I visited a chain of fitness studios that wants its own bottle to sell at the desk: a reusable flip-top sports bottle with a removable infuser basket. Members mix powder or drop in fruit and ice, shake, and drink on the move. They expect 200,000 a year.

What they asked for:
- 700 ml of drink with the basket in place, and the level visible from outside.
- It stands in the machines' cup holders, 85 mm across and 80 mm deep. Closed, it is no taller than 270 mm, to suit the lockers.
- At most 160 g empty, basket included.
- Still drinks only, from iced to 80 °C. Shaking warm drinks can put 0.2 bar inside. It must not leak lying in a bag.
- One thumb opens it with less than 15 N. The top swings at least 150° by itself, stays back while drinking, and the drink runs without squeezing.
- In a bag it stays shut under a 50 N pull at the top's front edge, even if something leans on the release. Opened, the top survives a 50 N push.
- Nothing larger than 3 mm reaches the mouth, and the basket stays put when shaken with ice.
- Everything that traps drink comes off for washing without tools. Food-contact grades throughout.
- A matt blue body, and a clear top with an opaque band in the club colour.

The neck follows the maker's house finish: 54 mm over the thread, 4 mm pitch, two turns, right hand. Factory cost should stay below 3 euros. The maker is a plastics moulder with no preform tooling and no unscrewing or collapsible cores.

## Design

**What the brief loads**

Pressure is mild. At 0.2 bar the body's hoop stress is 0.02 × 39 / 1.4 = 0.6 MPa, so handling and moulding set the wall. The harder cases are at the top: a 50 N pull on the closed cover, a 50 N push on the open one, and seals that stay tight after every joint has taken up its play.

**A body for the holder and the locker**

The body is 78 mm across at its widest, which leaves 3.5 mm a side in the holder. It is 195 mm high to the lid's edge and the closed bottle is 240 mm. A straight 70 mm body of that height would hold only 690 ml below the neck, before a waist or shoulder takes its share. At 78 mm there is room for a hand waist of about 66 mm, and the bottle still holds about 810 ml to the brim.

Steel is the obvious rival. The body has about 52,000 mm² of wall; in 0.5 mm steel that is about 205 g, already over the limit, and it hides the level. The same wall in 1.4 mm copolyester is about 86 g. The grade must stay stiff well above 80 °C.

Without preforms, the bottle is blown from an extruded tube in two halves and trimmed at the mouth. That leaves the neck bore uncontrolled, anywhere from 46.6 to 48.6 mm, so nothing may fit or seal in it. A half-clear matt lacquer gives the blue; the neck is masked.

**Where the basket hangs**

A basket flange resting on the mouth would put a second joint into the neck seal. Hanging the basket from the lid leaves one gasket on one face, and the basket comes out with the lid. Its legs are 42.2 mm across, so they pass the smallest bore with 2 mm a side.

The basket is two PP mouldings. The strainer is a fluted bowl with 36 round holes of 2.5 mm; slots of that width would let through a slice 1 mm thick and 9 mm wide. The cage has six legs that stir the drink, and a ring with three bayonet dogs. A turn of about 32° puts the dogs on flat ledges in the lid with 1 mm of overlap. Small nibs on the ring click into notches at the end of the turn.

**One lid, without an unscrewing core**

The lid base is a single PP moulding that carries the spout, vent, button housing and hinge lugs. Four side slides form the outside. A plain core cannot release a 1.2 mm deep thread inside so complex a lid, and a separate threaded ring would add a part and a leak path. So the thread, the gasket groove and the bayonet track are turned after moulding, in one chucking. At an estimated 0.3 minutes each, that is 1,000 lathe hours a year.

**Three places to seal**

All seals are 40 Shore A silicone, compression moulded.

- Neck: a gasket sits 0.65 mm deep in its groove. Its lip is squeezed 0.7 mm out of 3.1 mm, or 23%.
- Spout: a 4 mm pad is pressed 1 mm onto the lip of the 18 mm spout. The cover backs the pad only inside the lip, so its edge flexes and the catch isn't overloaded. Pressure lifts the pad with π × 9.85² × 0.02 = 6.1 N. The pad should still press with about 10 N after play, an estimate to be tested.
- Vent: a 1.5 mm hole behind the spout lets air in. A plug on the pad's tail closes it, squeezed 0.8 mm out of 4 mm.

**Thumb, catch and spring**

A friction cap needs no catch, but it can't fly open at a thumb's touch. An acetal button rocks on a 2.5 mm cross pin instead. Its hook lies 1.4 mm over a bar in the cover's nose, straight above the pin, so an upward pull doesn't cam it open. Pressing the button 16° clears the bar by 0.7 mm. The coil spring sits right behind the thumb pip and gives about 4 N at rest and 7 to 8 N pressed.

The hinge spring is 0.6 mm stainless wire with 18.4 turns on a 4 mm mean diameter. Its rate is 190,000 × 0.6⁴ / (64 × 4 × 18.4) = 5.2 N mm per radian. With 90° of preload it gives 8 N mm open and 24 N mm shut.

**Staying shut in a bag**

A slide that blocks the button would stop a stray press, but the 50 N would still hang on the hook. A loop over the cover's nose carries the pull directly and works even with the button pressed. It swings on the ends of the button's own pin; the cost aim decides for that shared pin. Each arm takes 25 N through (5 − 2.7) × 2.45 = 5.6 mm² beside the pin, or 4.4 MPa.

**Being pushed when open**

The cover stops at 170°, when a flat heel on its knuckles lands on a shelf between the lid's lugs. A 50 N push at the nose acts 73 mm from the hinge, and the shelf reacts at about 9 mm, so heel and pin see roughly 400 N. That is why the hinge pin is 3 mm, the lugs are gusseted, and two braces carry the knuckles into the dome.

**The clear top and its band**

The cover is clear copolyester, 1.7 mm thick, injection moulded. Two-shot moulding of the band would need a second injection unit and a more costly tool. A separate PP ring with four snap clips changes colour without touching the cover. A notch over each clip lets the tool form its barb without a slide.

**Pins, springs and assembly**

No catalogue parts are used. The pins are stainless wire with a rolled knurl, pressed into the lid; the springs are wound to suit.

1. Snap the band onto the cover and push the spout seal onto its peg and stud.
2. Fold the gasket into the lid's groove.
3. Hold the hinge spring wound, set the cover between the lugs and press in the hinge pin.
4. Place the button spring, button and latch, then press in their pin.
5. Snap the strainer into the cage.
6. Screw the lid onto the bottle and leak test it on its side. The basket twists into the lid for use.

**Check against the brief**

- Capacity: met, about 810 ml to the brim, of which the basket takes up less than 10 ml. At 700 ml the cage's end only just reaches the resting drink; it stirs when shaken.
- Visible level: to be tested on lacquered samples.
- Holder and height: met, 78 mm and 240 mm.
- Mass: met, about 140 g.
- 80 °C, 0.2 bar and leakage: to be tested. A hot drink that cools in the closed bottle pulls a vacuum on the spout seal, which is held only by its stretch fit. Cooling from 80 to 20 °C can pull 1 − 293 / 353 = 0.17 bar with dry air and about 0.5 bar when the steam, 0.47 bar at 80 °C, condenses too, yet 0.015 bar already outweighs the hinge spring's (24 − 7) / 37 = 0.46 N at the pad. The vent's plug needs a one-way valve that lets air in below that. So light a valve has to be tested for opening, and for leaks both at 0.2 bar and lying flat without pressure, when little holds it shut.
- Thumb force: to be tested; the estimate is about 9 N with friction. That is the button alone; the same thumb must first free the latch, and the force for that still has to be worked out.
- Opening angle: missed after a hot drink has cooled inside, until the air valve is worked out; otherwise met, 170°.
- Staying back while drinking: to be tested. The spring's 8 N mm faces about 7 N mm of cover weight, a thin margin. A stronger spring would make an empty bottle likelier to topple as the cover flies open, and it may do so already.
- Flow without squeezing: to be tested.
- 50 N pull when locked: to be tested; the arms are lightly stressed. The latch is weaker when forced against its stop, where it may yield at about 65 N. It also doesn't draw an unlatched cover shut; the button must catch first.
- 50 N push when open: to be tested.
- 3 mm limit: met for lumps and flat pieces, with round 2.5 mm holes; a thin sliver longer than 3 mm can still slip through end-on, as through any 3 mm sieve, and the buyer has yet to say whether that will do. The holes open 36 × π × 1.25² = 177 mm², less than the spout's 254 mm², and the flow has to be tested.
- Basket held with ice: to be tested, along with the bayonet's turning torque, which varies with small moulding errors.
- Washing: missed in part. Basket, gasket and spout seal come off by hand; the button and hinge, which drips can reach, stay on the lid and can only be rinsed. Taking them off by hand needs loose pins and frees two small springs; will the buyer accept rinsing? Drink also gets behind the band, through its clip slots, and between strainer and cage. Whether these unclip by hand has to be tried; if not, their square barbs need a slope. A dry gasket may make the lid stiff to turn, at an estimated 2 N m.
- Food contact: to be tested on the chosen grades.
- House neck: met, drawn 53.9 mm over the thread, with 4 mm pitch and two right-hand turns.
- Body colour, clear top and band: met as matt blue, clear and opaque; the club's exact shade must still be asked for.
- Cost: not costed; material, moulding, turning, lacquer and assembly must be priced against the 3 euros before release. The shared pin, the snap-on band and the single-chucking lid serve it.

**Open points**

The model that follows doesn't have these yet:

- Air valve: it holds up release.
- A button and hinge that come off by hand: release also waits for the buyer's answer on washing.

design.py (build123d, millimetres) builds the pieces and their assembly, and ends with product, the parts list, where each made piece names the folder of its shop programs. Its other words: bodies: what moves as one, the first standing still; joins: how the copies of a body hold; joints: a tree, each at 0 in the pose drawn; after: joints that move first; holds_by: the pair that keeps a setting, or hand, or load; stops: copies that meet at the end of a range; springs: their two ends; order: each copy with the way it comes from, and how far; show: about six seconds of the product at work; comes_out: pulls right out; beside: lies by the product; yearly: how many are made in a year; spec: the ratings, loads, sizes and flows of such a product; lead: screwed in along its way.

FILE: design.py
from math import cos, radians, sin, sqrt, tan

from build123d import *


DRAFT = 1
SLOPE = tan(radians(DRAFT))
PLAY = 0.2
ON_FOOT = (Align.CENTER, Align.CENTER, Align.MIN)

# Bottle
BODY_R, BELLY_R, HEEL_R, FOOT_R, WAIST_R, SHOULDER_R = 39, 38.8, 38.6, 35.2, 32.6, 30.5
HEEL_Z, BELLY_Z, WAIST_Z, CREASE_Z, CHEST_Z, SHOULDER_Z = 9, 88, 130, 149, 178.5, 194
BODY_WALL, PUSH_UP, PUSH_UP_R = 1.4, 4, 22  # the neck may come out up to 1 thicker inside: nothing fits its bore
LID_Z = 195  # the skirt's edge; all heights of the neck and lid count from here
NECK_R, MOUTH_Z = 25.7, 16.6
PITCH, TURNS, THREAD_Z, THREAD_R = 4, 2, 4.5, 26.95  # the maker's own 54 x 4 neck finish
CREST, FLANK = 0.9, 25

# Basket; z counts from the face of the cage's ring
FLUTES, FLUTE_DEPTH = 12, 2.1
RING_R, RING_T = 22.6, 3
DOGS, DOG_ANGLE, DOG_ARC = 3, 35, 36  # the bayonet's dogs on the ring's edge
DOG_R, DOG_Z, DOG_TIP = 23.9, -2.3, 0.5  # their flat undersides lie on the lid's ledges
STOP_ARC, STOP_H = 6, 1.2  # a stop under each dog's tail ends the turn
NIB_R, NIB_ANGLE, NIB_D = 23.15, 29, 5  # a nib under its head clicks into a notch of the ledge
BOWL_RIM_R, BOWL_RIM_Z, BOWL_WALL = 20.75, 0.8, 1.2
OPENING_R = BOWL_RIM_R + 0.3  # the ring is the nibs' spring, and flexes into this room round the strainer
BOWL = [(BOWL_RIM_Z, 18.3), (-4, 17.6), (-8, 16.1), (-11, 13.2), (-12.4, 9.8)]  # z, radius over the flutes inside
HOLE_D, HOLE_R = 2.5, (6.7, 9.7, 12.4)  # round, to stop flat pieces too; three staggered rings
POST_D, POST_Z, MOUND_R, MOUND_Z = 6.6, -5, 7.5, -10
HOOKS, HOOK_L = 3, 1.8
LEGS, LEG_W, LEG_BULGE, LEG_R, LEG_LEAN, KNEE_R = 6, 4, (-1.5, 1.5), 19.6, 1.5, 3  # the inner bulge reaches in under the strainer's rim
KNEE_Z, END_Z, END_R, END_W, END_T = -41.5, -45.5, 12.8, 3.5, 3
BASKET_AT, BASKET_TURN, BASKET_DIP = (57.5, -49.5, 24.1), 36.5, 9.5

# Lid base
SKIRT_R, SKIRT_FOOT_R, RIM_R, BEAD_Z, DECK_Z = 30, 29.3, 31.7, 17.8, 22
NUT_R, NUT_Z = NECK_R + PLAY, (2.6, 11.2)  # the band that carries the thread
ROOT_R, ROOT_W = THREAD_R + PLAY, 1.6  # with no unscrewing core in the shop, the thread and the grooves behind it are turned
GROOVE_Z = THREAD_Z - PITCH + (ROOT_W - CREST) / 2 + PLAY * tan(radians(FLANK)) - 0.05  # its flank bears under the neck's thread
RELIEF_R, SEAT_R, SEAT_Z, SEAT_W = ROOT_R + 0.1, 27.9, 19, 2.65  # the gasket's rim lodges in a groove behind the thread
GASKET_T, GASKET_BORE, LIP_R, LIP_W, LIP_H = 2.5, DOG_R + 0.1, 25, 1, 0.6  # 40 Shore A; its bore passes the dogs, and lies bare for a fingernail
RECESS_R, ROOF_Z, DECK = RING_R + 0.3, SEAT_Z + 0.5 + RING_T + BOWL_RIM_Z, 2  # takes the basket's ring, above the mouth
LEDGE_Z = ROOF_Z - BOWL_RIM_Z + DOG_Z - PLAY  # the bayonet's square catching face
TRACK_R, TRACK_W, TRACK_SLOPE = DOG_R + 0.1, 0.8, 1.5  # the dogs' track over the ledges is turned with the thread
ENTRY_ARC = DOG_ARC + 4  # the dogs' ways in
BEAD = 0.25  # small enough to strip off the core
STEP_R, STEP_Z, STEP_EDGE = RECESS_R + DECK, ROOF_Z + DECK, 1.4  # the raised deck over the recess
SPOUT_R, SPOUT_WALL, SPOUT_Z = 9, 1.7, 35.3
VENT_Y, VENT_D, VENT_Z, VENT_LIP = 17, 1.5, 27.8, 1.7  # lets air in behind the spout

# Button housing, and the cover's nose over it
PIVOT_Y, PIVOT_Z, PIVOT_D = -32.75, 17.2, 2.5
HOUSING_W, HOUSING_Y, HOUSING_Z, HOUSING_CORNER, HOUSING_WALL = 18.4, -36.2, 4.6, 4.5, 2
POCKET_W, POCKET_Z, POCKET_CORNER = 14, 6.4, 2.4
FLOOR_Y = -29.6
NOSE_Z, NOSE_EDGE = 30.35, 0.4  # the latch snaps over this edge, pressing the cover 0.5 down from the hook
CATCH_Y, CATCH_Z = -33.5, 24.4

# Button; y and z count from its pin
BUTTON_W, BUTTON_FOOT, BUTTON_TOP, BUTTON_FACE, BUTTON_T = 12.7, -9.6, 10.3, -4.5, 3
PIP_D, PIP_H, PIP_Z = 5.2, 0.7, -5.5
PRESS, HOOK_BITE, HOOK_PLAY, HOOK_W, RIB_T, EAR_R, WEB_Z = 16, 1.4, 0.25, 10, 1.8, 2.7, 3.3
COIL_D, COIL_WIRE, COIL_SEAT, BOSS_D, BOSS_H = 4.5, 0.5, 1.6, 3.1, 2
COIL_TURNS, COIL_FREE = 4.5, 8.4
COIL_Y = BUTTON_FACE + BUTTON_T - COIL_SEAT
COIL_L = FLOOR_Y - PIVOT_Y - COIL_Y

# Safety latch; z counts from its pin
LATCH_W, LATCH_GAP, LATCH_T, LATCH_REACH, LATCH_BAR = 24, 19.1, 5, 13.3, 2.4
TAB_Z, TAB_W, TAB_ROOT_W, SWING = 19.7, 7.4, 16.4, 177
LATCH_RAMP, BACKSTOP_W, BACKSTOP_H = 0.7, 10, 2.5

# Flip cover and trim, on one sphere
COVER_Z = DECK_Z + 0.5  # the gap lets the cover be pressed past the hook and the latch
COVER_BEAD, COVER_SHOULDER = (29.8, 25.7), (27.9, 32)
DOME_Z, DOME_R, COVER_WALL, TRIM_T = 11, 33.5, 1.7, 1.4
CROWN_A, CROWN_B, CROWN_FOOT_Z, CROWN_EDGE, CROWN_Z = 14.5, 19, 38, (10, 44.4), 45.4
TRIM_R, TRIM_TOP, ARCH_W, ARCH_H, NOTCH_R, NOTCH_W = 27.5, 41.8, 38, 1.4, 26, 9
SCOOP_R, SCOOP_DEPTH = 5.4, 1.4
CLIPS, CLIP_ANGLE, CLIP_W = 4, 45, 4
CLIP_T, CLIP_Z, CLIP_NOSE, BARB = 1.1, 27.6, 2, 0.45
SEAL_R, SEAL_T, SEAL_SQUEEZE = 12.2, 4, 1  # 40 Shore A
BACKING_R = (6.8, 8.3)  # this ring backs the pad inside the spout's lip, so that the pad's edge flexes
STEM_R, STEM_BORE, STEM_H, PEG_R, PEG_WALL, SLIT = 5.2, 2.5, 4.5, 3, 1.2, 1.2  # the seal's stem is stretched over a slit peg
PLUG_D, PLUG_SQUEEZE, TAIL_T, STUD_D, STUD_Z = 5, 0.8, 1.5, 2.4, 31  # the seal's tail carries the vent's plug, on a stud of the cover
SEAL_Z = SPOUT_Z - SEAL_SQUEEZE
STAY_T, STAY_ANGLE = 1.4, 9  # two ribs behind the nose bear on the raised deck, and keep the catch under the hook

# Hinge
HINGE_Y, HINGE_D, KNUCKLE_R, OPEN, HEEL_RISE = 36.6, 3, 4.2, 170, 30
KNUCKLE_X, LUG_X = (6.6, 11), (11.3, 15.5)
SHELF_Z, SHELF_T, SHELF_Y, GUSSET_Z = 15.9, 3.8, 45.5, 2.5
LUG_POCKET, LUG_RIM = 1.8, 2.4
BRACE_T, BRACE_Y = 3.2, (20, 9.5)
WIRE, WIND_R, WIND_PITCH, WINDS, LEG_L, LEG_RISE = 0.6, 2, 0.63, 18, 11, 38  # the hinge pin is the coil's arbor
PRELOAD = 90  # degrees left in the spring when the cover is open
WRAP = 360 * WINDS + 180 - LEG_RISE
WIND_L = WIND_PITCH * WRAP / 360
FOOT_L = (COVER_Z - SHELF_Z - (WIND_R + WIRE / 2) * cos(radians(LEG_RISE))) / sin(radians(LEG_RISE))
GRIP = 0.08  # the lid base's holes are this much under the pins


def polar(radius, angle):
    return radius * cos(radians(angle)), radius * sin(radians(angle))


def on_dome(radius, z):
    """The point at height z on a sphere about the dome's centre."""
    return sqrt(radius**2 - (z - DOME_Z) ** 2), z


def front(y):
    """The plane at y that faces the user: x to the right, z up."""
    return Plane.XZ.offset(-y)


def thread(root_r, crest_r, crest_w, z, turns):
    """A right-hand ridge that starts on +x at height z."""
    half = crest_w / 2 + (crest_r - root_r) * tan(radians(FLANK))
    with BuildPart() as turn:
        with BuildLine():
            path = Helix(PITCH, PITCH / 2, crest_r, center=(0, 0, z))
        with BuildSketch(Plane.XZ):
            Polygon((root_r, z - half), (crest_r, z - crest_w / 2), (crest_r, z + crest_w / 2), (root_r, z + half), align=None)
        sweep(path=path, is_frenet=True)
    return [Pos(Z=k * PITCH / 2) * Rot(Z=180 * k) * turn.part for k in range(2 * turns)]


def bottle_form(top):
    """The bottle's outside, without its thread, up to the height top."""
    corners = [(PUSH_UP_R / 2, PUSH_UP, 30), (PUSH_UP_R + 3, 0, 8), (FOOT_R, 0, 6), (HEEL_R, HEEL_Z, 25),
               (BELLY_R, BELLY_Z, 100), (WAIST_R, WAIST_Z, 10), (BODY_R, CREASE_Z, 10), (BODY_R, CHEST_Z, 58), (SHOULDER_R, SHOULDER_Z, 3),
               (NECK_R, LID_Z - 0.6, 2)]
    with BuildPart() as form:
        with BuildSketch(Plane.XZ) as half:
            Polygon((0, PUSH_UP), *[c[:2] for c in corners], (NECK_R, top), (0, top), align=None)
            for r, z, radius in corners:
                fillet(half.vertices().sort_by_distance((r, z))[0], radius)
        revolve(axis=Axis.Z)
    return form.part


def neck_thread():
    return thread(NECK_R - 0.3, THREAD_R, CREST, LID_Z + THREAD_Z, TURNS)


def make_bottle():
    with BuildPart() as bottle:
        add(bottle_form(LID_Z + MOUTH_Z))
        offset(amount=-BODY_WALL, openings=bottle.faces().sort_by(Axis.Z)[-1])
        add(neck_thread())
    return bottle.part


def u_form(y, width, closed_z, open_z, corner):
    """A U seen from the front, round at closed_z and square at open_z."""
    with BuildSketch(front(y)) as form:
        with Locations((0, (closed_z + open_z) / 2)):
            Rectangle(width, abs(open_z - closed_z))
        fillet(form.vertices().filter_by(lambda v: abs(v.Y - closed_z) < 0.01), corner)
    return form.sketch


def lug_pockets():
    """Each hinge lug is cored from outside."""
    with BuildPart() as pockets:
        with BuildSketch(Plane.YZ.offset(LUG_X[1])) as outline:
            back_y, foot_z, top_z = SHELF_Y - LUG_RIM, GUSSET_Z + LUG_RIM, BEAD_Z - 0.5
            Polygon((STEP_R - 2, foot_z), (SKIRT_R, foot_z), (back_y, SHELF_Z - SHELF_T - 1.5), (back_y, top_z), (STEP_R - 2, top_z), align=None)
            fillet(outline.vertices().group_by(Axis.X)[-1], 2)
        extrude(amount=-LUG_POCKET, taper=3 * DRAFT)
        mirror(about=Plane.YZ)
    return pockets.part


def track(floor_z, arc):
    """Room for the basket's dogs, from floor_z up; its roof slopes to leave a wall under the raised deck."""
    inner_r, eave_z = TRACK_R - TRACK_SLOPE, LEDGE_Z + TRACK_W
    with BuildPart() as room:
        with BuildSketch(Plane.XZ):
            Polygon((inner_r, floor_z), (TRACK_R, floor_z), (TRACK_R, eave_z), (inner_r, eave_z + TRACK_SLOPE), align=None)
        revolve(axis=Axis.Z, revolution_arc=arc)
    return room.part


def lid_moulding():
    """The lid base before its thread is cut."""
    stop = HEEL_RISE + OPEN - 180  # the shelf falls away at this angle, and the cover's heel lands on it
    shelf = lambda y: COVER_Z - (KNUCKLE_R + (y - HINGE_Y) * sin(radians(stop))) / cos(radians(stop))
    brink = HINGE_Y + ((COVER_Z - SHELF_Z) * cos(radians(stop)) - KNUCKLE_R) / sin(radians(stop))
    bore = lambda z: NUT_R + (NUT_Z[1] - z) * SLOPE * 0.6
    lip_r, face_z = SPOUT_R + SPOUT_WALL, SEAT_Z - 0.4  # stock on the gasket's seat
    step, root, throat, recess = (STEP_R - 0.06, STEP_Z), (lip_r + 0.5, STEP_Z), (SPOUT_R + 0.3, ROOF_Z), (RECESS_R - 0.08, ROOF_Z)
    with BuildPart() as base:
        with BuildSketch(Plane.XZ) as wall:
            with BuildLine():
                ThreePointArc((SKIRT_FOOT_R, 0), (SKIRT_R - 0.1, BEAD_Z / 2), (SKIRT_R, BEAD_Z))
                RadiusArc((SKIRT_R, BEAD_Z), (RIM_R, DECK_Z), -6)
                Polyline((RIM_R, DECK_Z), (STEP_R, DECK_Z), step, root, (lip_r, SPOUT_Z), (SPOUT_R, SPOUT_Z), throat, recess, (RECESS_R, face_z),
                         (bore(face_z), face_z), (bore(NUT_Z[0]), NUT_Z[0] + 0.6), (RELIEF_R, NUT_Z[0]), (RELIEF_R + 0.1, 0), (SKIRT_FOOT_R, 0))
            make_face()
            for corner, radius in [((SKIRT_FOOT_R, 0), 0.7), ((RIM_R, DECK_Z), 0.8), (step, STEP_EDGE), (root, 1.2), ((lip_r, SPOUT_Z), 0.75),
                                   ((SPOUT_R, SPOUT_Z), 0.75), (throat, 3), (recess, 0.5)]:
                fillet(wall.vertices().sort_by_distance(corner)[0], radius)
        revolve(axis=Axis.Z)

        # Vent: a hollow cone on the deck
        with Locations((0, VENT_Y, STEP_Z)):
            Cone(VENT_LIP + 1.8, VENT_LIP, VENT_Z - STEP_Z, align=ON_FOOT)
        with Locations((0, VENT_Y, ROOF_Z)):
            Cone(VENT_LIP + 0.8, VENT_D / 2, DECK + 0.5, align=ON_FOOT, mode=Mode.SUBTRACT)
            Cylinder(VENT_D / 2, VENT_Z - ROOF_Z, align=ON_FOOT, mode=Mode.SUBTRACT)

        # The bayonet's ways in, and a notch where each nib stands when its stop meets the ledge
        entry = track(face_z, ENTRY_ARC)
        with PolarLocations(0, DOGS):
            add(entry, mode=Mode.SUBTRACT)
        with BuildSketch(Plane.XY.offset(face_z)):
            with PolarLocations(NIB_R - NIB_D / 2, DOGS, ENTRY_ARC - STOP_ARC + NIB_ANGLE):
                Circle(NIB_D / 2 + PLAY)
        extrude(amount=LEDGE_Z + TRACK_W - face_z, mode=Mode.SUBTRACT)

        # Button housing
        with BuildPart() as housing:
            extrude(u_form(HOUSING_Y, HOUSING_W, HOUSING_Z, DECK_Z + 1, HOUSING_CORNER), -HOUSING_Y - NUT_R, dir=(0, 1, 0), taper=-DRAFT)
            split(bisect_by=Plane.XY.offset(DECK_Z), keep=Keep.BOTTOM)
            fillet(housing.faces().sort_by(Axis.Y)[0].edges().filter_by(lambda e: e.center().Z < DECK_Z - 1), 0.5)
            Cylinder(SKIRT_FOOT_R - 0.8, 3 * DECK_Z, mode=Mode.SUBTRACT)
        extrude(u_form(HOUSING_Y, POCKET_W, POCKET_Z, DECK_Z + 1, POCKET_CORNER), FLOOR_Y - HOUSING_Y, dir=(0, 1, 0), taper=DRAFT, mode=Mode.SUBTRACT)
        with BuildSketch(front(FLOOR_Y)):
            with Locations((0, PIVOT_Z + PIP_Z)):
                Circle(BOSS_D / 2)
        extrude(amount=BOSS_H, taper=5)

        # Hinge bracket: two gusseted lugs with a shelf between them
        with BuildPart():
            root_y, end_y, under_z, gap = SKIRT_R - 7, SHELF_Y + 1, SHELF_Z - SHELF_T, 2 * LUG_X[0] - 0.2
            back, fore = [(HINGE_Y + y, COVER_Z + z) for y, z in (polar(KNUCKLE_R, 35), polar(KNUCKLE_R, 135))]
            with BuildSketch(Plane.YZ) as side:
                Polygon((root_y, GUSSET_Z - 1), (SKIRT_R, GUSSET_Z), (SHELF_Y, under_z - 3), (SHELF_Y, SHELF_Z + 1), back, fore,
                        (fore[0] - fore[1] + DECK_Z, DECK_Z), (root_y, DECK_Z), align=None)
                fillet(side.vertices().group_by(Axis.X)[-1], 2)
                with Locations((HINGE_Y, COVER_Z)):
                    Circle(KNUCKLE_R)
            extrude(amount=LUG_X[1], both=True)
            with BuildPart(mode=Mode.SUBTRACT):
                with BuildSketch(Plane.YZ):
                    Polygon((0, SHELF_Z + 0.5), (brink, SHELF_Z), (end_y, shelf(end_y)), (end_y, NOSE_Z), (0, NOSE_Z), align=None)
                extrude(amount=LUG_X[1], both=True)
                with BuildSketch(front(root_y)):
                    Rectangle(gap, 4 * DECK_Z)
                extrude(amount=root_y - end_y, taper=-DRAFT * 0.6, mode=Mode.INTERSECT)
            extrude(u_form(root_y, gap, under_z - 0.2, -1, 2), end_y - root_y, dir=(0, 1, 0), taper=-DRAFT * 0.6, mode=Mode.SUBTRACT)
            add(lug_pockets(), mode=Mode.SUBTRACT)
            Cylinder(SKIRT_FOOT_R - 0.8, 3 * DECK_Z, mode=Mode.SUBTRACT)

        with BuildSketch(Plane.YZ):
            with Locations((PIVOT_Y, PIVOT_Z)):
                Circle((PIVOT_D - GRIP) / 2)
            with Locations((HINGE_Y, COVER_Z)):
                Circle((HINGE_D - GRIP) / 2)
        extrude(amount=RIM_R, both=True, mode=Mode.SUBTRACT)
    return base.part


def make_lid_base():
    with BuildPart() as base:
        add(lid_moulding())

        # The thread's relief, the gasket's groove and the bayonet's track
        with Locations((0, 0, NUT_Z[1])):
            Cylinder(RELIEF_R, SEAT_Z - NUT_Z[1], align=ON_FOOT, mode=Mode.SUBTRACT)
        with Locations((0, 0, SEAT_Z - SEAT_W)):
            Cylinder(SEAT_R, SEAT_W, align=ON_FOOT, mode=Mode.SUBTRACT)
        add(track(LEDGE_Z, 360), mode=Mode.SUBTRACT)
        add(thread(NUT_R - 0.3, ROOT_R, ROOT_W, GROOVE_Z, TURNS + 1), mode=Mode.SUBTRACT)
    return base.part


def make_neck_gasket():
    with BuildPart() as gasket:
        with BuildSketch(Plane.XZ):
            with Locations((GASKET_BORE, 0)):
                RectangleRounded(SEAT_R - GASKET_BORE, GASKET_T, 0.3, align=Align.MIN)
            with Locations((LIP_R, 0)):
                RectangleRounded(LIP_W, 2 * LIP_H, 0.35)
        revolve(axis=Axis.Z)
    return gasket.part


def clip_places():
    return [Rot(Z=CLIP_ANGLE + k * 360 / CLIPS) for k in range(CLIPS)]


def clip_slots():
    """The slots in the cover that the trim's clips pass through."""
    with BuildPart() as slot:
        with BuildSketch(Plane.XY.offset(CLIP_Z - 1)):
            with Locations((NOTCH_R + 0.1, 0)):
                Rectangle(CLIP_T + BARB + 0.5, CLIP_W + 0.6, align=(Align.MAX, Align.CENTER))
        extrude(amount=12, taper=-DRAFT * 0.6)
    return [place * slot.part for place in clip_places()]


def spring_groove():
    """The groove in the cover's rim that the hinge spring's leg lifts it by."""
    with BuildPart() as groove:
        with BuildSketch(front(HINGE_Y)):
            with Locations((WIND_L / 2, COVER_Z)):
                Trapezoid(1.4, WIND_R + WIRE / 2, 87, align=(Align.CENTER, Align.MIN))
        extrude(amount=LEG_L + 1)
    return groove.part


def peg_slit():
    """The slit that lets the halves of the seal's peg bend in as its bead leaves the mould."""
    with BuildPart() as slit:
        with BuildSketch(Plane.XY.offset(SEAL_Z + SEAL_T)):
            Rectangle(SLIT, 2 * STEM_R)
        extrude(amount=STEM_H + 0.2, taper=DRAFT)
    return slit.part

def make_flip_cover():
    inner_r = DOME_R - COVER_WALL
    dome_foot = on_dome(DOME_R, COVER_SHOULDER[1])
    heel = HINGE_Y + KNUCKLE_R * sin(radians(HEEL_RISE)), COVER_Z + KNUCKLE_R * cos(radians(HEEL_RISE))
    with BuildPart() as cover:
        with BuildSketch(Plane.XZ) as half:
            with BuildLine():
                RadiusArc((RIM_R, COVER_Z), COVER_BEAD, -4.5)
                Polyline(COVER_BEAD, COVER_SHOULDER, dome_foot)
                RadiusArc(dome_foot, (0, DOME_Z + DOME_R), -DOME_R)
                Polyline((0, DOME_Z + DOME_R), (0, COVER_Z), (RIM_R, COVER_Z))
            make_face()
            fillet(half.vertices().sort_by_distance(COVER_SHOULDER)[0], 0.8)
        revolve(axis=Axis.Z)

        # The oval crown stands up through the trim.
        with BuildPart():
            with BuildSketch(Plane.XZ) as half:
                with BuildLine():
                    crown_foot = on_dome(DOME_R + TRIM_T / 2, CROWN_FOOT_Z)
                    RadiusArc(crown_foot, CROWN_EDGE, -DOME_R)
                    TangentArc((0, CROWN_Z), CROWN_EDGE, tangent=(1, 0))
                    Polyline((0, CROWN_Z), (0, crown_foot[1] - 1), (crown_foot[0], crown_foot[1] - 1), crown_foot)
                make_face()
                fillet(half.vertices().sort_by_distance(CROWN_EDGE)[0], 4)
            revolve(axis=Axis.Z)
            with BuildSketch():
                Ellipse(CROWN_A - 0.15, CROWN_B - 0.15)
            extrude(amount=CROWN_Z + 1, mode=Mode.INTERSECT)

        # Nose: a hood round the button, with the catch bar across it
        with BuildPart():
            with BuildPart() as hood:
                extrude(u_form(HOUSING_Y, HOUSING_W, NOSE_Z, COVER_Z - 1, HOUSING_CORNER), -HOUSING_Y - NOTCH_R, dir=(0, 1, 0), taper=-DRAFT)
                split(bisect_by=Plane.XY.offset(COVER_Z))
                fillet(hood.faces().sort_by(Axis.Y)[0].edges().filter_by(lambda e: e.center().Z > COVER_Z + 1), NOSE_EDGE)
            extrude(u_form(HOUSING_Y, POCKET_W, NOSE_Z - HOUSING_WALL, COVER_Z - 1, POCKET_CORNER), FLOOR_Y - HOUSING_Y, dir=(0, 1, 0), taper=DRAFT, mode=Mode.SUBTRACT)
        with BuildSketch(Plane.YZ):
            Polygon((FLOOR_Y + 0.5, COVER_Z), (FLOOR_Y + 0.5, CATCH_Z), (CATCH_Y, CATCH_Z), (CATCH_Y, COVER_Z + 1.2), (CATCH_Y + 0.8, COVER_Z), align=None)
        extrude(amount=POCKET_W / 2 + 0.5, both=True)

        # The latch's backstop
        with Locations((0, PIVOT_Y + LATCH_T / 2, NOSE_Z)):
            Box(BACKSTOP_W, 2.5, BACKSTOP_H, align=(Align.CENTER, Align.MIN, Align.MIN))

        # Two knuckles, whose sloping backs are the heel
        with BuildPart():
            with BuildSketch(Plane.YZ):
                root_y, top_z = COVER_SHOULDER[0] - 5, COVER_SHOULDER[1] + 0.6
                Polygon((root_y, COVER_Z), (HINGE_Y, COVER_Z), heel, (heel[0] - (top_z - heel[1]) / tan(radians(HEEL_RISE)), top_z), (root_y, top_z), align=None)
                with Locations((HINGE_Y, COVER_Z)):
                    Circle(KNUCKLE_R)
                    Circle((HINGE_D + PLAY) / 2, mode=Mode.SUBTRACT)
            extrude(amount=LUG_X[1], both=True)
            with BuildSketch(Plane.XY.offset(COVER_Z)):
                with Locations((0, HINGE_Y)), GridLocations(sum(KNUCKLE_X), 0, 2, 1):
                    Rectangle(KNUCKLE_X[1] - KNUCKLE_X[0], 30)
            extrude(amount=12, both=True, taper=DRAFT, mode=Mode.INTERSECT)

        # The room inside, less the seal's ring boss and peg, and two braces that carry the knuckles on into the dome
        with BuildPart(mode=Mode.SUBTRACT):
            with BuildSketch(Plane.XZ) as room:
                with BuildLine():
                    eave = on_dome(inner_r, CLIP_Z - 0.6)
                    boss_z, lean = SEAL_Z + SEAL_T, 0.08
                    outer, inner = BACKING_R[1] + lean, BACKING_R[0] - lean
                    roof = lambda r: (r, DOME_Z + sqrt(inner_r**2 - r**2))
                    Polyline((0, CROWN_Z - 2), (0, COVER_Z), (RIM_R - 2, COVER_Z), eave)
                    RadiusArc(eave, roof(outer), -inner_r)
                    Polyline(roof(outer), (BACKING_R[1], boss_z), (BACKING_R[0], boss_z), (inner, CROWN_Z - 2.4))
                    TangentArc((0, CROWN_Z - 2), (inner, CROWN_Z - 2.4), tangent=(1, 0))
                make_face()
                for corner in (roof(outer), (inner, CROWN_Z - 2.4), (BACKING_R[1], boss_z)):
                    fillet(room.vertices().sort_by_distance(corner)[0], 0.4)
                peg = [(-PEG_WALL, 0.5), (-0.4, 0.5), (BEAD, 1.5), (0, 1.8), (0.1, 7), (-PEG_WALL - 0.1, 7)]
                Polygon(*[(PEG_R + r, boss_z + z) for r, z in peg], align=None, mode=Mode.SUBTRACT)
            revolve(axis=Axis.Z)
            with BuildPart(mode=Mode.SUBTRACT):
                with BuildSketch(Plane.YZ):
                    Polygon((BRACE_Y[0], COVER_Z), (RIM_R, COVER_Z), (RIM_R, CROWN_Z), (BRACE_Y[1], CROWN_Z), (BRACE_Y[1], boss_z + 3), align=None)
                extrude(amount=LUG_X[1], both=True)
                with BuildSketch(Plane.XY.offset(COVER_Z)):
                    middle = sum(KNUCKLE_X) / 2
                    Polygon((middle - BRACE_T / 2, BRACE_Y[1] - 1), (middle + BRACE_T / 2, BRACE_Y[1] - 1), (KNUCKLE_X[1], RIM_R - 2), (KNUCKLE_X[0], RIM_R - 2), align=None)
                    mirror(about=Plane.YZ)
                extrude(amount=CROWN_Z - COVER_Z, taper=-DRAFT * 0.6, mode=Mode.INTERSECT)
                with BuildSketch(Plane.XZ) as step:  # they clear the lid's raised deck
                    Polygon((0, DECK_Z), (STEP_R + 0.3, DECK_Z), (STEP_R + 0.2, STEP_Z + 0.3), (0, STEP_Z + 0.3), align=None)
                    fillet(step.vertices().sort_by_distance((STEP_R, STEP_Z))[0], STEP_EDGE + 0.3)
                revolve(axis=Axis.Z, mode=Mode.SUBTRACT)

            # The stays behind the nose, a block for the spring's leg, and the plug's stud
            with BuildSketch(Plane.XY.offset(COVER_Z)):
                with PolarLocations(STEP_R + PLAY, 2, -90 - STAY_ANGLE, 4 * STAY_ANGLE):
                    Rectangle(6, STAY_T, align=(Align.MIN, Align.CENTER))
                with Locations((WIND_L / 2, STEP_R + PLAY)):
                    Rectangle(3.8, 6, align=(Align.CENTER, Align.MIN))
            extrude(amount=10, taper=-DRAFT * 0.6, mode=Mode.SUBTRACT)
            with Locations((0, VENT_Y, STUD_Z)):
                Cone(STUD_D / 2 - 0.05, STUD_D / 2 + 0.1, 9, align=ON_FOOT, mode=Mode.SUBTRACT)

        add(peg_slit(), mode=Mode.SUBTRACT)

        # A ledge, a slot and a nail scoop for each clip of the trim
        with BuildPart(mode=Mode.PRIVATE) as ledge:
            with BuildSketch(Plane.XY.offset(CLIP_Z)):
                with Locations((NOTCH_R + 0.8, 0)):
                    Rectangle(2, CLIP_W + 0.4)
            extrude(amount=2.5)
        add([place * ledge.part for place in clip_places()])
        add(clip_slots(), mode=Mode.SUBTRACT)
        with BuildPart(mode=Mode.PRIVATE) as scoop:
            with BuildSketch(Plane.YZ.offset(NOTCH_R)):
                with Locations((0, COVER_SHOULDER[1] - SCOOP_DEPTH + SCOOP_R)):
                    Circle(SCOOP_R)
            extrude(amount=2.8)
        add([place * scoop.part for place in clip_places()], mode=Mode.SUBTRACT)

        add(spring_groove(), mode=Mode.SUBTRACT)
    return cover.part


def trim_arch():
    """The trim's lower edge rises in front and behind, between the notches."""
    with BuildPart() as arch:
        with BuildSketch(Plane.XZ):
            with Locations((0, COVER_SHOULDER[1] - 1)):
                Trapezoid(ARCH_W, ARCH_H + 1, 40, align=(Align.CENTER, Align.MIN))
        extrude(amount=RIM_R, both=True)
    return arch.part


def make_cover_trim():
    foot_z, outer_r = COVER_SHOULDER[1], DOME_R + TRIM_T
    with BuildSketch() as notch:
        Polygon((0, -CLIP_W / 2 - 0.6), (1.5, -NOTCH_W / 2), (1.5, NOTCH_W / 2), (0, CLIP_W / 2 + 0.6), align=None)
        fillet(notch.vertices().group_by(Axis.X)[0], 1.5)
    with BuildPart() as trim:
        with Locations((0, 0, DOME_Z)):
            Sphere(outer_r)
            Sphere(DOME_R, mode=Mode.SUBTRACT)
        with BuildSketch(Plane.XY.offset(foot_z)):
            Circle(TRIM_R)
            Ellipse(CROWN_A, CROWN_B, mode=Mode.SUBTRACT)
            with PolarLocations(NOTCH_R, CLIPS, CLIP_ANGLE):
                add(notch.sketch, mode=Mode.SUBTRACT)
        extrude(amount=TRIM_TOP - foot_z, mode=Mode.INTERSECT)
        add(trim_arch(), mode=Mode.SUBTRACT)

        # Clips; each barb lies under a notch
        with BuildPart(mode=Mode.PRIVATE) as clip:
            root_z, barb_z, tip_z = foot_z + 2, CLIP_Z - PLAY, CLIP_Z - PLAY - CLIP_NOSE
            with BuildSketch(Plane.XZ):
                Polygon((NOTCH_R - CLIP_T - 0.15, root_z), (NOTCH_R - CLIP_T, tip_z), (NOTCH_R - 0.3, tip_z), (NOTCH_R + 0.15 + BARB, barb_z - 0.4),
                        (NOTCH_R + 0.15 + BARB, barb_z), (NOTCH_R + 0.05, barb_z), (NOTCH_R, root_z), align=None)
            extrude(amount=CLIP_W, both=True)
            with BuildSketch(Plane.YZ):
                Polygon((-CLIP_W / 2, root_z), (0.15 - CLIP_W / 2, tip_z), (CLIP_W / 2 - 0.15, tip_z), (CLIP_W / 2, root_z), align=None)
            extrude(amount=RIM_R, mode=Mode.INTERSECT)
        add([place * clip.part for place in clip_places()])
    return trim.part


def make_spout_seal():
    top, tip_z = SEAL_T + STEM_H, VENT_Z - PLUG_SQUEEZE - SEAL_Z
    with BuildPart() as seal:
        with BuildSketch(Plane.XZ) as half:
            Polygon((0, 0), (SEAL_R, 0), (SEAL_R, SEAL_T), (STEM_R, SEAL_T), (STEM_R, top), (STEM_BORE, top), (STEM_BORE, SEAL_T), (0, SEAL_T), align=None)
            fillet(half.vertices().filter_by(lambda v: v.X > 1), 0.5)
        revolve(axis=Axis.Z)

        # Tail and vent plug
        with BuildSketch():
            with Locations((0, VENT_Y / 2)):
                SlotCenterToCenter(VENT_Y, PLUG_D, rotation=90)
        extrude(amount=TAIL_T)
        with Locations((0, VENT_Y, tip_z)):
            Cone(PLUG_D / 2 - 0.2, PLUG_D / 2, -tip_z, align=ON_FOOT)
        fillet(seal.edges().sort_by(Axis.Z)[0], 0.5)
        with Locations((0, VENT_Y, STUD_Z - SEAL_Z)):
            Cylinder(STUD_D / 2 - 0.15, SEAL_Z - STUD_Z + TAIL_T, align=ON_FOOT, mode=Mode.SUBTRACT)
    return seal.part


def make_button():
    back, floor = BUTTON_FACE + BUTTON_T, FLOOR_Y - PIVOT_Y
    hook_y, hook_z = CATCH_Y + HOOK_BITE - PIVOT_Y, CATCH_Z + HOOK_PLAY - PIVOT_Z
    toe_z = BUTTON_FOOT + 2.2
    toe = lambda z: ((floor + z * sin(radians(PRESS))) / cos(radians(PRESS)), z)  # lies on the housing's floor when pressed
    with BuildPart() as button:
        with BuildSketch(front(back)) as plate:
            with Locations((0, BUTTON_FOOT)):
                Rectangle(BUTTON_W, BUTTON_TOP - BUTTON_FOOT, align=(Align.CENTER, Align.MIN))
            fillet(plate.vertices().group_by(Axis.Y)[0], 2.2)
            fillet(plate.vertices().group_by(Axis.Y)[-1], 1.5)
        extrude(amount=BUTTON_T, taper=DRAFT)
        fillet(button.faces().sort_by(Axis.Y)[0].edges(), 0.6)

        # Thumb pip
        with BuildSketch(Plane.YZ):
            with BuildLine():
                TangentArc((BUTTON_FACE - PIP_H, PIP_Z), (BUTTON_FACE, PIP_Z + PIP_D / 2), tangent=(0, 1))
                Polyline((BUTTON_FACE, PIP_Z + PIP_D / 2), (BUTTON_FACE, PIP_Z), (BUTTON_FACE - PIP_H, PIP_Z))
            make_face()
        revolve(axis=Axis((0, 0, PIP_Z), (0, 1, 0)))

        # Two ribs carry the pin; their toes and the web across their tops are the stops
        with BuildPart():
            with BuildSketch(Plane.YZ):
                Polygon((back, toe_z - 0.1), toe(toe_z), toe(toe_z + 2.4), (EAR_R, -1), (EAR_R, WEB_Z), (back, WEB_Z), align=None)
                Circle((PIVOT_D + PLAY) / 2, mode=Mode.SUBTRACT)
            extrude(amount=BUTTON_W, both=True)
            with BuildSketch(front(back)):
                with GridLocations(BUTTON_W - RIB_T, 0, 2, 1):
                    Rectangle(RIB_T, 30)
            extrude(amount=-8, taper=DRAFT, mode=Mode.INTERSECT)
        with BuildSketch(front(back)):
            with Locations((0, WEB_Z)):
                Rectangle(BUTTON_W, RIB_T)
        extrude(amount=back - floor, taper=DRAFT)

        # Hook, with its closing ramp
        with BuildSketch(Plane.YZ):
            Polygon((back, hook_z), (hook_y, hook_z), (hook_y, hook_z + 0.5), (back, BUTTON_TOP - 0.2), align=None)
        extrude(amount=HOOK_W / 2, both=True)

        # Spring seat behind the pip
        with BuildSketch(front(back)):
            with Locations((0, PIP_Z)):
                Circle(COIL_D / 2 + 0.3)
        extrude(amount=COIL_SEAT, taper=5, mode=Mode.SUBTRACT)
    return button.part


def make_safety_latch():
    bar_z, eye_r, corner = LATCH_REACH + LATCH_BAR, LATCH_T / 2, HOUSING_CORNER + LATCH_BAR
    with BuildPart() as latch:
        # The front half carries the finger tab.
        with BuildSketch(Plane.XZ) as face:
            add(Plane.XZ.to_local_coords(u_form(0, LATCH_W, bar_z, -LATCH_T, corner)))
            Polygon((-TAB_ROOT_W / 2, bar_z - 1.2), (TAB_ROOT_W / 2, bar_z - 1.2), (TAB_W / 2, TAB_Z), (-TAB_W / 2, TAB_Z), align=None)
            fillet(face.vertices().group_by(Axis.Y)[-1], 2.5)
            fillet(face.vertices().filter_by(lambda v: bar_z - 2 < v.Y < bar_z), 4)
        extrude(amount=eye_r)
        fillet(latch.faces().sort_by(Axis.Y)[0].edges().filter_by(lambda e: e.center().Z > 0), 0.6)
        extrude(u_form(0, LATCH_W, bar_z, -LATCH_T, corner), eye_r, dir=(0, 1, 0))

        # The opening, with a ramp that rides up onto the cover's nose
        opening = lambda y, z: u_form(y, LATCH_GAP, z, -LATCH_T, HOUSING_CORNER)
        extrude(opening(0, LATCH_REACH), eye_r, both=True, mode=Mode.SUBTRACT)
        loft([opening(0.3, LATCH_REACH), opening(eye_r, LATCH_REACH + LATCH_RAMP)], mode=Mode.SUBTRACT)

        # Round eyes
        with BuildSketch(Plane.YZ):
            with Locations((0, TAB_Z)):
                SlotCenterToCenter(2 * TAB_Z, LATCH_T, rotation=90)
            Circle((PIVOT_D + PLAY) / 2, mode=Mode.SUBTRACT)
        extrude(amount=LATCH_W, both=True, mode=Mode.INTERSECT)
    return latch.part


def make_pin(diameter, length):
    with BuildPart() as pin:
        Cylinder(diameter / 2, length)
        chamfer(pin.edges().filter_by(GeomType.CIRCLE), 0.2)
    return pin.part


def make_button_pin():
    return make_pin(PIVOT_D, LATCH_W)


def make_hinge_pin():
    return make_pin(HINGE_D, 2 * LUG_X[1])


def make_button_spring():
    with BuildPart() as spring:
        with BuildSketch():
            Circle(COIL_D / 2)
            Circle(COIL_D / 2 - COIL_WIRE, mode=Mode.SUBTRACT)
        extrude(amount=COIL_L)
    return spring.part


def spring_path():
    """The hinge spring's wire, about z: foot, coils, leg."""
    with BuildLine() as path:
        coils = Helix(WIND_PITCH, WIND_L, WIND_R, center=(0, 0, -WIND_L / 2))
        Line(coils @ 0 - (0, FOOT_L), coils @ 0)
        Line(coils @ 1, coils @ 1 + polar(LEG_L, WRAP + 90))
    return path.wire()


def make_hinge_spring():
    path = spring_path()
    with BuildPart() as spring:
        with BuildSketch(Plane(path @ 0, z_dir=path % 0)):
            Circle(WIRE / 2)
        sweep(path=path)
    return spring.part


def fluted(radius, z):
    """The basket's scalloped outline at height z; radius is over the flutes."""
    size = radius / BOWL_RIM_R
    tips = [polar(radius + 0.75 * size, k * 360 / FLUTES) for k in range(FLUTES)]
    cusps = [polar(radius - (FLUTE_DEPTH + 0.1) * size, (k + 0.5) * 360 / FLUTES) for k in range(FLUTES)]
    with BuildSketch(Plane.XY.offset(z)) as star:
        Polygon(*[corner for pair in zip(tips, cusps) for corner in pair], align=None)
        fillet(star.vertices().sort_by_distance((0, 0))[FLUTES:], 3 * size)
        fillet(star.vertices().sort_by_distance((0, 0))[:FLUTES], 1.4 * size)
    return star.sketch


def bowl(wall):
    """The fluted bowl, so far outside its inner face."""
    rows = [(z - wall * (k / (len(BOWL) - 1)) ** 2, r + wall * (1.1 - 0.04 * k**2)) for k, (z, r) in enumerate(BOWL)]
    return Solid.make_loft([fluted(r, z).wire() for z, r in rows])


def post(wall):
    """The mound and post in the middle of the bowl, so far inside their upper face."""
    radius, floor_z = POST_D / 2 - wall, BOWL[-1][0] - wall
    with BuildPart() as form:
        with BuildSketch(Plane.XZ) as half:
            Polygon((0, floor_z - 0.1), (MOUND_R - wall / 3, floor_z - 0.1), (radius + 0.2, MOUND_Z - wall / 2), (radius, POST_Z - wall), (0, POST_Z - wall), align=None)
            fillet(half.vertices().sort_by_distance((radius, POST_Z - wall))[0], 1 - wall / 2)
        revolve(axis=Axis.Z)
    return form.part


def make_strainer():
    floor_z = BOWL[-1][0]
    with BuildPart() as strainer:
        add(bowl(BOWL_WALL) - bowl(0))
        with BuildPart():
            loft([fluted(BOWL_RIM_R, -RING_T), fluted(BOWL_RIM_R - 0.07, BOWL_RIM_Z)])
            add(bowl(BOWL_WALL / 2), mode=Mode.SUBTRACT)
        add(post(0))
        add(post(BOWL_WALL), mode=Mode.SUBTRACT)

        # Round holes, a ring of them for each radius
        with BuildSketch(Plane.XY.offset(floor_z - 2)):
            for k, radius in enumerate(HOLE_R):
                with PolarLocations(radius, FLUTES, k % 2 * 180 / FLUTES):
                    Circle(HOLE_D / 2)
        extrude(amount=-floor_z - RING_T, mode=Mode.SUBTRACT)

        # Barbs that snap under the cage's ring
        with BuildPart(mode=Mode.PRIVATE) as hook:
            with BuildSketch(Plane.XZ):
                tip, root, barb_z = OPENING_R + BARB, BOWL[1][1] + BOWL_WALL / 2, -RING_T - PLAY
                Polygon((root, -RING_T), (root - 0.4, barb_z - HOOK_L), (BOWL_RIM_R - 0.4, barb_z - HOOK_L), (tip, barb_z - 0.4), (tip, barb_z),
                        (BOWL_RIM_R, barb_z), (BOWL_RIM_R, -RING_T), align=None)
            extrude(amount=0.8, both=True)
        with PolarLocations(0, HOOKS, 180 / HOOKS):
            add(hook.part)
    return strainer.part


def ring_opening():
    """The scalloped hole in the cage's ring, which keys the strainer."""
    return Solid.make_loft([fluted(OPENING_R, -RING_T).wire(), fluted(OPENING_R + 0.06, 0).wire()])


def leg_line():
    """A leg's centre line, as radius and z: ring, knee, end ring."""
    return [(LEG_R, -RING_T), (LEG_R + (KNEE_Z + RING_T) * tan(radians(LEG_LEAN)), KNEE_Z), (END_R - END_W * 0.65, END_Z)]


def make_cage():
    with BuildPart() as cage:
        with BuildSketch(Plane.XY.offset(-RING_T)):
            Circle(RING_R)
        extrude(amount=RING_T)
        fillet(cage.edges().filter_by(GeomType.CIRCLE), 1)
        add(ring_opening(), mode=Mode.SUBTRACT)

        # Bayonet dogs, each with its stop and nib
        with BuildPart(mode=Mode.PRIVATE) as dog:
            root_r = RING_R - 0.8
            with BuildSketch(Plane.XZ):
                Polygon((root_r, DOG_Z), (DOG_R, DOG_Z), (DOG_R, DOG_Z + DOG_TIP), (root_r, -0.1), align=None)
            revolve(axis=Axis.Z, revolution_arc=DOG_ARC)
            with BuildSketch(Plane.XZ):
                with Locations((root_r, DOG_Z)):
                    Rectangle(DOG_R - root_r, STOP_H, align=(Align.MIN, Align.MAX))
            revolve(axis=Axis.Z, revolution_arc=STOP_ARC)
            with BuildSketch(Plane.XY.offset(DOG_Z)):
                with Locations(polar(NIB_R - NIB_D / 2, NIB_ANGLE)):
                    Circle(NIB_D / 2)
                Circle(root_r, mode=Mode.SUBTRACT)
            extrude(amount=-STOP_H)
        with PolarLocations(0, DOGS, DOG_ANGLE):
            add(dog.part)

        # Legs of lens section; their tops are the strainer's seat.
        with BuildPart(mode=Mode.PRIVATE) as leg:
            with BuildLine(Plane.XZ) as line:
                FilletPolyline(*leg_line(), radius=KNEE_R)
            with BuildSketch(Plane.XY.offset(-RING_T)):
                with BuildLine():
                    for bulge in LEG_BULGE:
                        ThreePointArc((LEG_R, -LEG_W / 2), (LEG_R + bulge, 0), (LEG_R, LEG_W / 2))
                make_face()
            sweep(path=line.wire())
        with PolarLocations(0, LEGS, 180 / FLUTES):
            add(leg.part)

        # Six-sided end ring
        with BuildPart() as end:
            with BuildSketch(Plane.XY.offset(END_Z)) as ring:
                RegularPolygon(END_R, LEGS, rotation=180 / FLUTES)
                RegularPolygon(END_R - END_W / cos(radians(180 / LEGS)), LEGS, rotation=180 / FLUTES, mode=Mode.SUBTRACT)
                fillet(ring.vertices(), 2)
            extrude(amount=END_T / 2, both=True)
            fillet(end.edges().filter_by(lambda e: abs(e.center().Z - END_Z) > 1), 1)
    return cage.part


LID = Pos(Z=LID_Z)
PIVOT = LID * Pos(0, PIVOT_Y, PIVOT_Z)
HINGE = LID * Pos(0, HINGE_Y, COVER_Z)
COIL = PIVOT * Pos(0, COIL_Y, PIP_Z) * Rot(X=-90)
WIND = HINGE * Rot(X=LEG_RISE) * Rot(Y=90)

BASKET = Pos(BASKET_AT) * Rot(Z=-BASKET_TURN) * Rot(X=90 - BASKET_DIP) * Rot(Z=-180 / FLUTES)

if __name__ == "__main__":
    assembly = Compound(children=[
        Location() * make_bottle(),  # Bottle-1
        LID * make_lid_base(),  # Lid base-1
        LID * Pos(Z=SEAT_Z - GASKET_T) * make_neck_gasket(),  # Neck gasket-1
        LID * make_flip_cover(),  # Flip cover-1
        LID * make_cover_trim(),  # Cover trim-1
        LID * Pos(Z=SEAL_Z) * make_spout_seal(),  # Spout seal-1
        HINGE * Rot(Y=90) * make_hinge_pin(),  # Hinge pin-1
        WIND * make_hinge_spring(),  # Hinge spring-1
        PIVOT * make_button(),  # Button-1
        COIL * make_button_spring(),  # Button spring-1
        PIVOT * make_safety_latch(),  # Safety latch-1
        PIVOT * Rot(Y=90) * make_button_pin(),  # Button pin-1
        BASKET * make_cage(),  # Cage-1
        BASKET * make_strainer(),  # Strainer-1
    ])

BLUE = "#3563a5 plastic"
pivot, hinge = tuple(PIVOT.position), tuple(HINGE.position)
basket_axis = tuple(Plane(BASKET).z_dir)
wire = WIND * spring_path()
spout = {"open": {"unlock": SWING, "press": PRESS, "flip": OPEN}, "shut": {"flip": 0}}
product = {
    "name": "Flip-top sports bottle with infuser basket",
    "yearly": 200000,
    "pieces": {
        "Bottle": {"folder": "bottle", "material": "copolyester", "finish": "#78a9cb paint"},  # frosted and half clear; blown from a tube, as the shop has no preforms
        "Lid base": {"folder": "lid_base", "material": "PP", "finish": BLUE},
        "Neck gasket": {"folder": "neck_gasket", "material": "silicone", "finish": "white rubber"},
        "Flip cover": {"folder": "flip_cover", "material": "copolyester", "finish": "clear #1f4586 plastic"},
        "Cover trim": {"folder": "cover_trim", "material": "PP", "finish": BLUE},
        "Spout seal": {"folder": "spout_seal", "material": "silicone", "finish": "white rubber"},
        "Hinge pin": {"folder": "hinge_pin", "material": "stainless steel 304", "finish": "stainless steel"},
        "Hinge spring": {"folder": "hinge_spring", "material": "stainless spring steel 301", "finish": "stainless steel"},
        "Button": {"folder": "button", "material": "acetal (POM)", "finish": BLUE},
        "Button spring": {"folder": "button_spring", "material": "stainless spring steel 301", "finish": "stainless steel"},
        "Safety latch": {"folder": "safety_latch", "material": "acetal (POM)", "finish": BLUE},
        "Button pin": {"folder": "button_pin", "material": "stainless steel 304", "finish": "stainless steel"},
        "Cage": {"folder": "cage", "material": "PP", "finish": BLUE},
        "Strainer": {"folder": "strainer", "material": "PP", "finish": BLUE},
    },
    "bodies": {
        "bottle": ["Bottle-1"],
        "lid": ["Lid base-1", "Neck gasket-1", "Hinge pin-1", "Hinge spring-1", "Button pin-1", "Button spring-1"],
        "cover": ["Flip cover-1", "Cover trim-1", "Spout seal-1"],
        "button": ["Button-1"],
        "latch": ["Safety latch-1"],
    },
    "joins": [
        ["Neck gasket-1", "Lid base-1", "snap"],
        ["Hinge pin-1", "Lid base-1", "press"],  # held by a rolled knurl that isn't drawn
        ["Button pin-1", "Lid base-1", "press"],  # held by a rolled knurl that isn't drawn
        ["Cover trim-1", "Flip cover-1", "snap"],
        ["Spout seal-1", "Flip cover-1", "press"],  # stretched over the peg's bead, and pulls off for washing
        ["Strainer-1", "Cage-1", "snap"],
    ],
    "joints": [
        # The thread lets go in the third turn.
        {"name": "unscrew", "type": "screw", "on": "bottle", "moves": "lid", "at": [0, 0, LID_Z], "axis": [0, 0, 1], "pitch": PITCH,
         "range": [0, 360 * (TURNS + 1)], "comes_out": True, "holds_by": ["Neck gasket-1", "Bottle-1"]},
        {"name": "unlock", "type": "hinge", "on": "lid", "moves": "latch", "at": pivot, "axis": [1, 0, 0], "range": [0, SWING],
         "holds_by": ["Safety latch-1", "Flip cover-1"]},
        {"name": "press", "type": "hinge", "on": "lid", "moves": "button", "at": pivot, "axis": [1, 0, 0], "range": [0, PRESS]},
        {"name": "flip", "type": "hinge", "on": "lid", "moves": "cover", "at": hinge, "axis": [-1, 0, 0], "range": [0, OPEN],
         "after": {"unlock": SWING, "press": PRESS}, "holds_by": ["Button-1", "Flip cover-1"]},
    ],
    "stops": [
        {"joint": "unlock", "at": 0, "between": ["Safety latch-1", "Lid base-1"]},
        {"joint": "unlock", "at": SWING, "between": ["Safety latch-1", "Bottle-1"]},
        {"joint": "press", "at": 0, "between": ["Button-1", "Lid base-1"]},
        {"joint": "press", "at": PRESS, "between": ["Button-1", "Lid base-1"]},
        {"joint": "flip", "at": OPEN, "between": ["Flip cover-1", "Lid base-1"]},
    ],
    "springs": [
        {"copy": "Button spring-1", "from": ["button", tuple(COIL.position)], "to": ["lid", tuple((COIL * Pos(Z=COIL_L)).position)]},
        {"copy": "Hinge spring-1", "from": ["lid", tuple(wire @ 0)], "to": ["cover", tuple(wire @ 1)]},
    ],
    "order": [
        {"group": "cover", "steps": [
            {"put": ["Flip cover-1"]},
            {"put": ["Cover trim-1"], "from": [0, 0, 1], "travel": 25},
            {"put": ["Spout seal-1"], "from": [0, 0, -1], "travel": 25}]},
        {"group": "lid", "steps": [
            {"put": ["Lid base-1"]},
            {"put": ["Neck gasket-1"], "from": [0, 0, -1], "travel": 25},
            {"put": ["Hinge spring-1"], "from": [0, 0, 1], "travel": 20},  # a fixture holds it wound until the pin is in
            {"put": ["@cover"], "from": [0, 0, 1], "travel": 25},
            {"put": ["Hinge pin-1"], "from": [1, 0, 0], "travel": 40},
            {"put": ["Button spring-1"], "from": [0, -1, 0], "travel": 15},  # goes in at its free length, and the button squeezes it
            {"put": ["Button-1"], "from": [0, -1, 0], "travel": 15},
            {"put": ["Safety latch-1"], "from": [0, -1, 0], "travel": 15},
            {"put": ["Button pin-1"], "from": [1, 0, 0], "travel": 40}]},
        {"group": "basket", "steps": [
            {"put": ["Cage-1"]},
            {"put": ["Strainer-1"], "from": basket_axis, "travel": 25}]},
        {"put": ["Bottle-1"]},
        {"put": ["@lid"], "from": [0, 0, 1], "travel": 20, "lead": PITCH, "at": [0, 0, LID_Z]},
        {"put": ["@basket"], "from": [0, 0, 1], "travel": 50},
    ],
    "show": [
        {"move": {"unlock": SWING}, "seconds": 1},
        {"move": {"press": PRESS}, "seconds": 0.4},
        {"move": {"flip": OPEN}, "seconds": 0.8},
        {"move": {"press": 0}, "seconds": 1},
        {"move": {"flip": 8}, "seconds": 1.2},
        {"move": {"press": PRESS}, "seconds": 0.2},
        {"move": {"flip": 0}, "seconds": 0.2},
        {"move": {"press": 0}, "seconds": 0.2},
        {"move": {"unlock": 0}, "seconds": 1},
    ],
    "beside": ["Cage-1", "Strainer-1"],  # in use the cage's ring locks into the bayonet under the lid
    "spec": {
        "grams": 140,
        "loads": [{"joint": "flip", "newtons": 50}, {"joint": "press", "newtons": 100}, {"joint": "unlock", "newtons": 50},
                  {"joint": "unscrew", "newton_metres": 2.5}, {"in": "Bottle-1", "bar": 0.2},
                  {"on": "Flip cover-1", "newtons": 50, "way": [0, 0, 1], "at": [0, -RIM_R, LID_Z + COVER_Z]}],
        "flows": [{"of": "water", "bar": 0.2, "in": [0, 0, LID_Z + MOUTH_Z], "out": [0, 0, LID_Z + SPOUT_Z - SEAL_SQUEEZE / 2], "bore": 16, **spout},
                  {"of": "air", "bar": 0.02, "in": [0, VENT_Y, LID_Z + VENT_Z - PLUG_SQUEEZE / 2], "out": [0, 0, LID_Z + MOUTH_Z], "bore": 1.2, **spout}],
    },
}
